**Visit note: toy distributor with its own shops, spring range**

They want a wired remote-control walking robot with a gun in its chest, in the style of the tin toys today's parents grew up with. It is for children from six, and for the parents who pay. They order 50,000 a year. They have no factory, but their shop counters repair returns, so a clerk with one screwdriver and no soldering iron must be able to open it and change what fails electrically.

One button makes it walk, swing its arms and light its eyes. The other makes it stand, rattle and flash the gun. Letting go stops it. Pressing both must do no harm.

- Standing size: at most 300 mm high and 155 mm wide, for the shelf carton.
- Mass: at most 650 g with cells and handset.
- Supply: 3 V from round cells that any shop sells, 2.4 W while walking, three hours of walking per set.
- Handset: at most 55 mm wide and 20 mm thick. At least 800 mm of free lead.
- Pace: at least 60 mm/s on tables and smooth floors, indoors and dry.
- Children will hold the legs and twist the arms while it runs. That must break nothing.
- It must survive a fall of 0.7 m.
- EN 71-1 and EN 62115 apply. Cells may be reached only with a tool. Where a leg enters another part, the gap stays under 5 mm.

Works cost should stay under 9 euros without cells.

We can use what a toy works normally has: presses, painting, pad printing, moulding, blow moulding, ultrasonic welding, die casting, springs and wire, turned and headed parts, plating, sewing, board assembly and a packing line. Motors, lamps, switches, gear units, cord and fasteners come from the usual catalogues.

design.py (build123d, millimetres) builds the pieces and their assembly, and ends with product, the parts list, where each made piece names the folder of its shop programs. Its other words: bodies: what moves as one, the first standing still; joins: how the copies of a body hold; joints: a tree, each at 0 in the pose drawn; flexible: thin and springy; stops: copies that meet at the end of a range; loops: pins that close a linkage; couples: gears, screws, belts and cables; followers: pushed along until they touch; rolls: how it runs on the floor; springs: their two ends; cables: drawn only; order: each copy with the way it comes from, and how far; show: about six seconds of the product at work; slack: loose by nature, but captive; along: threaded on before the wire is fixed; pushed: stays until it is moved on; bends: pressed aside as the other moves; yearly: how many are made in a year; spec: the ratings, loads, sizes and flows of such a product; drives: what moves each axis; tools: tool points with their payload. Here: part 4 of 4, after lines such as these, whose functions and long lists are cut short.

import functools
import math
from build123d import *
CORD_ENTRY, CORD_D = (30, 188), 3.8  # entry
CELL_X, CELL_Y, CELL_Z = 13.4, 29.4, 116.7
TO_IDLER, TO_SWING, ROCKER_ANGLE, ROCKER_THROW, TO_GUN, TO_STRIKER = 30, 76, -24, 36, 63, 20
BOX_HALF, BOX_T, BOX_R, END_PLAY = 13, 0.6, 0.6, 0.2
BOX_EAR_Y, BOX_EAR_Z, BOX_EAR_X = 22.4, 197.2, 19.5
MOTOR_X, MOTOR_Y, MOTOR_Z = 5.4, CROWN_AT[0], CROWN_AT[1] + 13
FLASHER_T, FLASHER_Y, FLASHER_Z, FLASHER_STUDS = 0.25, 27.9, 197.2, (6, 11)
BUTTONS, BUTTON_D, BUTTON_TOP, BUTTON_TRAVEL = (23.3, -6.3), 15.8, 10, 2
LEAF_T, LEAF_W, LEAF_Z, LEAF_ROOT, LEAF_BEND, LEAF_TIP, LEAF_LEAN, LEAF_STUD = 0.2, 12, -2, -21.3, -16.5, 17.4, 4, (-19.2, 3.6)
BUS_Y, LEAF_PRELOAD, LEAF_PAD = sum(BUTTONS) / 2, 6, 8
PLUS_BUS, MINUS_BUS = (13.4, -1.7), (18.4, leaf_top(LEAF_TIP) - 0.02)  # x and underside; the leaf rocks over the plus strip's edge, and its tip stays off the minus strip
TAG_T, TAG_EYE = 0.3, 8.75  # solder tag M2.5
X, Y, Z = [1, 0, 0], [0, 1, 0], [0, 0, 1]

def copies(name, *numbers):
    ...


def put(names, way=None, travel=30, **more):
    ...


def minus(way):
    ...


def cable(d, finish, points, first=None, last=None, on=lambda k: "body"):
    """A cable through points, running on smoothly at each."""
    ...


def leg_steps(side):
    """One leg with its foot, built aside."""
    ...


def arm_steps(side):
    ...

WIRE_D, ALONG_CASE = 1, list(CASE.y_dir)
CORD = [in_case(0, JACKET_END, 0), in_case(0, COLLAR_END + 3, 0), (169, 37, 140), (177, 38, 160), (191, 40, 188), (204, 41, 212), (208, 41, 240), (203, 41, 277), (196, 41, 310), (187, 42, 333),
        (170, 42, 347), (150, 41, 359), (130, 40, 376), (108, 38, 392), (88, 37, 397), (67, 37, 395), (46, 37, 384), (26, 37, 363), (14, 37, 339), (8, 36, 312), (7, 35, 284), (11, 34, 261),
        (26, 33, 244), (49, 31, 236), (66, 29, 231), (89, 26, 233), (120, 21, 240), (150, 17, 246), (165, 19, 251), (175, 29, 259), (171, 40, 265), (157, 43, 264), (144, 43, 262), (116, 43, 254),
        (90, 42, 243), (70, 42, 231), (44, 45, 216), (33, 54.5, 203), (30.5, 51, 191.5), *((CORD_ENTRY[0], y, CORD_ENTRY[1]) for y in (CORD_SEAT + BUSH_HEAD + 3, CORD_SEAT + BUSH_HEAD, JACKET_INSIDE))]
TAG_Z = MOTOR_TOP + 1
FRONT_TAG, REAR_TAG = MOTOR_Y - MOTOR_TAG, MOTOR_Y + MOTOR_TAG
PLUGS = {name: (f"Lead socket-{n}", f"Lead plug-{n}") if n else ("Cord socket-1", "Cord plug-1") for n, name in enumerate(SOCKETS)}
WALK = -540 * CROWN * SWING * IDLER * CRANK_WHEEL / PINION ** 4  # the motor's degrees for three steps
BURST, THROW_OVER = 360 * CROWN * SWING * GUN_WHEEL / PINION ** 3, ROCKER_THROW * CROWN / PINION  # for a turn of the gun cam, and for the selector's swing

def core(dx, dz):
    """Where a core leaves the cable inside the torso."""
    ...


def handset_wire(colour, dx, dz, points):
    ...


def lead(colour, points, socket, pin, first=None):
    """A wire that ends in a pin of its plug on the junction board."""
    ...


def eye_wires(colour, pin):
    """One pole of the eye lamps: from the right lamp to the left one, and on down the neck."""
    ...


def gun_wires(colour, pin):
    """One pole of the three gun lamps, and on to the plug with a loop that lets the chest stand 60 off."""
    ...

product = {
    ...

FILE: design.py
    # Supply: one rail, 3 V from two C cells, through a 1.1 A resettable fuse at the plus terminal; cores 0.2 mm2, plugs 2 A.
    # Red (plus) and black (minus) run over the junction board to the handset's two strips. Each button's leaf rests on minus and is pressed onto plus:
    # the walk leaf feeds the orange core, the gun leaf the white one. Letting go shorts the motor and stops it.
    # The motor (0.6 A running, 1.5 to 2 A stalled) lies between orange and white behind its own fuse, which holds 0.7 A and trips at 1.4 A. The eye lamps (0.2 A) lie there too.
    # The gun lamps (50 mA) run from white through 18 ohms to the flasher leaf, and on through striker, frame and solder tag to orange; being diodes, they stay dark while it walks.
    "cables": [
        cable(CORD_D, "#4d4b45 rubber", CORD, ALONG_CASE, minus(Y), lambda k: "handset" if k < 2 else "body"),
        handset_wire("red", 0.7, -0.7, [(1.8, 36.3, -0.8), (5.5, 33.6, -0.5), (PLUS_BUS[0] - 1.1, 31.9, PLUS_BUS[1] + 0.9)]),
        handset_wire("black", 0.7, 0.7, [(2.2, 36.3, 1.6), (7, 33.2, 2.7), (MINUS_BUS[0] - 1.1, 31.9, MINUS_BUS[1] + 0.9)]),
        handset_wire("orange", -0.7, -0.7, [(-1.8, 36.3, -1), (-6, 33.2, -0.9), (-12, 31.5, -1.1), (LEAF_BEND - 2, BUTTONS[0] + LEAF_PAD - 0.8, LEAF_Z + 0.65)]),
        handset_wire("white", -0.7, 0.7, [(-2.2, 36.3, 1), (-7, 33, 1.3), (-12.5, 26, 1), (-14, 12, 0.5), (LEAF_BEND - 2, BUTTONS[1] + LEAF_PAD - 0.6, LEAF_Z + 0.65)]),
        lead("red", [core(-0.7, -0.7), (29.8, 11.4, 183.4), (32, 11.6, 174)], "cord", 0, minus(Y)),
        lead("black", [core(0.7, -0.7), (31.2, 11.4, 183.4), (33.4, 11.8, 174)], "cord", 1, minus(Y)),
        lead("orange", [core(-0.7, 0.7), (29.8, 10, 184), (33, 10.4, 173)], "cord", 2, minus(Y)),
        lead("white", [core(0.7, 0.7), (31.2, 10, 184), (35.4, 9.6, 171.5)], "cord", 3, minus(Y)),
        lead("red", [(CELL_X + 3.4, 13.2, 151.4), (21, 12.6, 147), (27, 12, 143)], "battery", 0),
        lead("black", [(-CELL_X - 2.4, 13.6, 156.5), (-22, 12.8, 159.5), (-24.5, 12.3, 169), (-23, 18, 174.5), (-13, 25, 175), (13, 25, 175), (25, 21, 175), (29.7, 15.5, 169), (29.6, 13.6, 160), (29.6, 13.4, 148)], "battery", 1),
        lead("orange", [(MOTOR_X + 1.3, FRONT_TAG, TAG_Z + 0.4), (14, -9, 211), (20.5, -3, 206), (23, 4, 196), (27, 9.5, 178), (30.3, 10.6, 166)], "motor", 0),
        lead("white", [(MOTOR_X + 1.3, REAR_TAG, TAG_Z + 0.4), (13, 2.5, 211), (19, 4.5, 206), (24, 7, 196), (28.4, 9.5, 178), (31.8, 10.6, 166)], "motor", 1),
        lead("grey", [(FLASHER_STUDS[1] + 3.6, FLASHER_Y - 0.45, FLASHER_Z - 0.8), (16, 25.5, 191.8), (18, 22, 183), (24, 15, 175), (28, 12, 164), (29.6, 11.8, 154)], "flasher", 0),
        lead("orange", [(BOX_EAR_X, BOX_EAR_Y - BOX_T - TAG_T - 0.4, BOX_EAR_Z - TAG_EYE), (21, 18.5, 183), (25, 13.5, 175), (28.4, 10.6, 164), (31, 10.4, 154)], "flasher", 1),
        *eye_wires("orange", 0), *eye_wires("white", 1), *gun_wires("white", 0), *gun_wires("grey", 1),
    ],
    "order": [
        *[{"group": name, "steps": [put(f"Gear shaft-{n}"), put(f"{piece}-1", minus(X), 18)]}
          for n, (name, piece) in enumerate((("crown", "Crown gear"), ("idler", "Idler gear"), ("gun cam", "Gun gear"), ("striker", "Striker")), 1)],
        {"group": "crank", "steps": [put("Crank shaft-1"), put("Eccentric-2", minus(X), 12), put("Crank clip-2", Z, 6)]},
        {"group": "motor", "steps": [put(["Motor-1", "Motor shaft-1"]), put("Motor pinion-1", minus(Z), 8), put("Capacitor-1", Z, 5)]},
        {"group": "cover", "steps": [put("Gearbox cover-1"), put("@motor", Z, 35)]},
        *leg_steps("left"), *leg_steps("right"),
        {"group": "walker", "steps": [
            put("Gearbox frame-1"), put("@crank", minus(X), 40), put("Clutch dog-1", X, 40), put("Crank gear-1", X, 40), put("Clutch spring-1", X, 35), put("Rocker-1", X, 35),
            put("@striker", X, 35), put("@gun cam", X, 35), put("@idler", X, 35), put("Drag spring-1", X), put("Swing gear-1", X), put("Swing pin-1", X, 35), put("@crown", X, 35),
            put("Sounding plate-1", X, 35), put("Striker spring-1", minus(Y), 35), put("@cover", X), put("Eccentric-1", X, 12), put("Crank clip-1", Z, 6),
            put("@left leg", minus(Z), 60), put("@right leg", minus(Z), 60), put("Hip rod-1", minus(X), 70), put("Push nut-1", X, 8), put("Link rod-1", minus(X), 55), put("Push nut-2", X, 18)]},
        {"group": "board", "steps": [put("Junction board-1"), put([socket for socket, _ in PLUGS.values()], minus(Y), 8)]},
        {"group": "door", "steps": [put("Battery door-1"), put("Retaining washer-1", minus(Y), 5)]},
        {"group": "cord end", "steps": [put("Cord plate-1"), put("Cable bush-1", Y, 15), put("Cable ferrule-2", minus(Y), 12)]},
        *[{"group": f"lamp {n}", "steps": [put(f"Lamp holder-{n}"), put(f"Lamp-{n}", Y, 14)]} for n in (1, 2)],
        {"group": "face", "steps": [put("Head front-1"), put(copies("Eye lens", 1, 2), minus(Y), 6)]},
        {"group": "head", "steps": [put("Head back-1"), put("@lamp 1", minus(Y), 15), put("@lamp 2", minus(Y), 15), put("@face", minus(Y), 20), put("Ear-1", X, 6), put("Ear-2", minus(X), 6)]},
        {"group": "chest", "steps": [put("Torso front-1"), put("Chest plate-1", minus(Y), 15), put("Gun panel-1", Y, 45), put(copies("Gun lamp", 1, 2, 3), Y, 30)]},
        put("Torso back-1"), put("Door insert-1", Y, 8), put([*copies("Battery terminal", 1, 2), "Battery bridge-1", "Flasher leaf-1"], minus(Y), 50), put("Fuse-1", minus(Y), 35),
        put("@cord end", Y, 20), put(copies("Short screw", 8, 9), Y, 20), put("@board", minus(Y), 50), put("Short screw-7", minus(Y), 50),
        put("@walker", minus(Y), 70), put("Solder tag-1", minus(Y), 50), put(copies("Short screw", 5, 6), minus(Y), 50),
        put([PLUGS[name][1] for name in ("cord", "battery", "motor", "flasher")], minus(Y), 45), *arm_steps("left"), *arm_steps("right"),
        put("@head", path=[[0, -9.5, 0], [0, 0, 25]]), put([PLUGS[name][1] for name in ("eyes", "gun")], minus(Y), 45), put("@chest", minus(Y), 50),
        put(copies("Long screw", 1, 2, 3, 4), Y, 65), put(copies("Cell", 1, 2), Y, 35), put("@door", path=[[0, 0, 1.8], [0, 10, 0]]), put("Door screw-1", Y, 10),
        {"group": "handset front", "steps": [put("Handset front-1"), put(copies("Button", 1, 2), Y, 15)]},
        {"group": "handset", "steps": [put("Handset back-1"), put("Contact strip-1", minus(Y), 12), put(copies("Switch leaf", 1, 2), minus(Y), 12), put("Contact strip-2", minus(Y), 12),
                                       put(copies("Button spring", 1, 2), minus(Y), 12), put("Cable ferrule-1", minus(Y), 12), put("@handset front", minus(Y), 15), put(copies("Long screw", 5, 6, 7), Y, 15)]},
        put("@handset", X, 30),
    ],
    "show": [{"move": {"walk button": BUTTON_TRAVEL}, "seconds": 0.3}, {"light": True, "seconds": 0.1}, {"move": {"motor": WALK, "roll": 89}, "seconds": 2.4, "steady": True},
             {"move": {"walk button": 0}, "seconds": 0.3}, {"move": {"gun button": BUTTON_TRAVEL}, "seconds": 0.3},
             {"move": {"selector": ROCKER_THROW, "motor": WALK + THROW_OVER}, "seconds": 0.1},
             {"move": {"motor": WALK + THROW_OVER + 2 * BURST}, "seconds": 1.4, "steady": True}, {"move": {"gun button": 0}, "seconds": 0.3}],
    "spec": {"grams": 520, "volts": 3, "watts": 2.4},
}
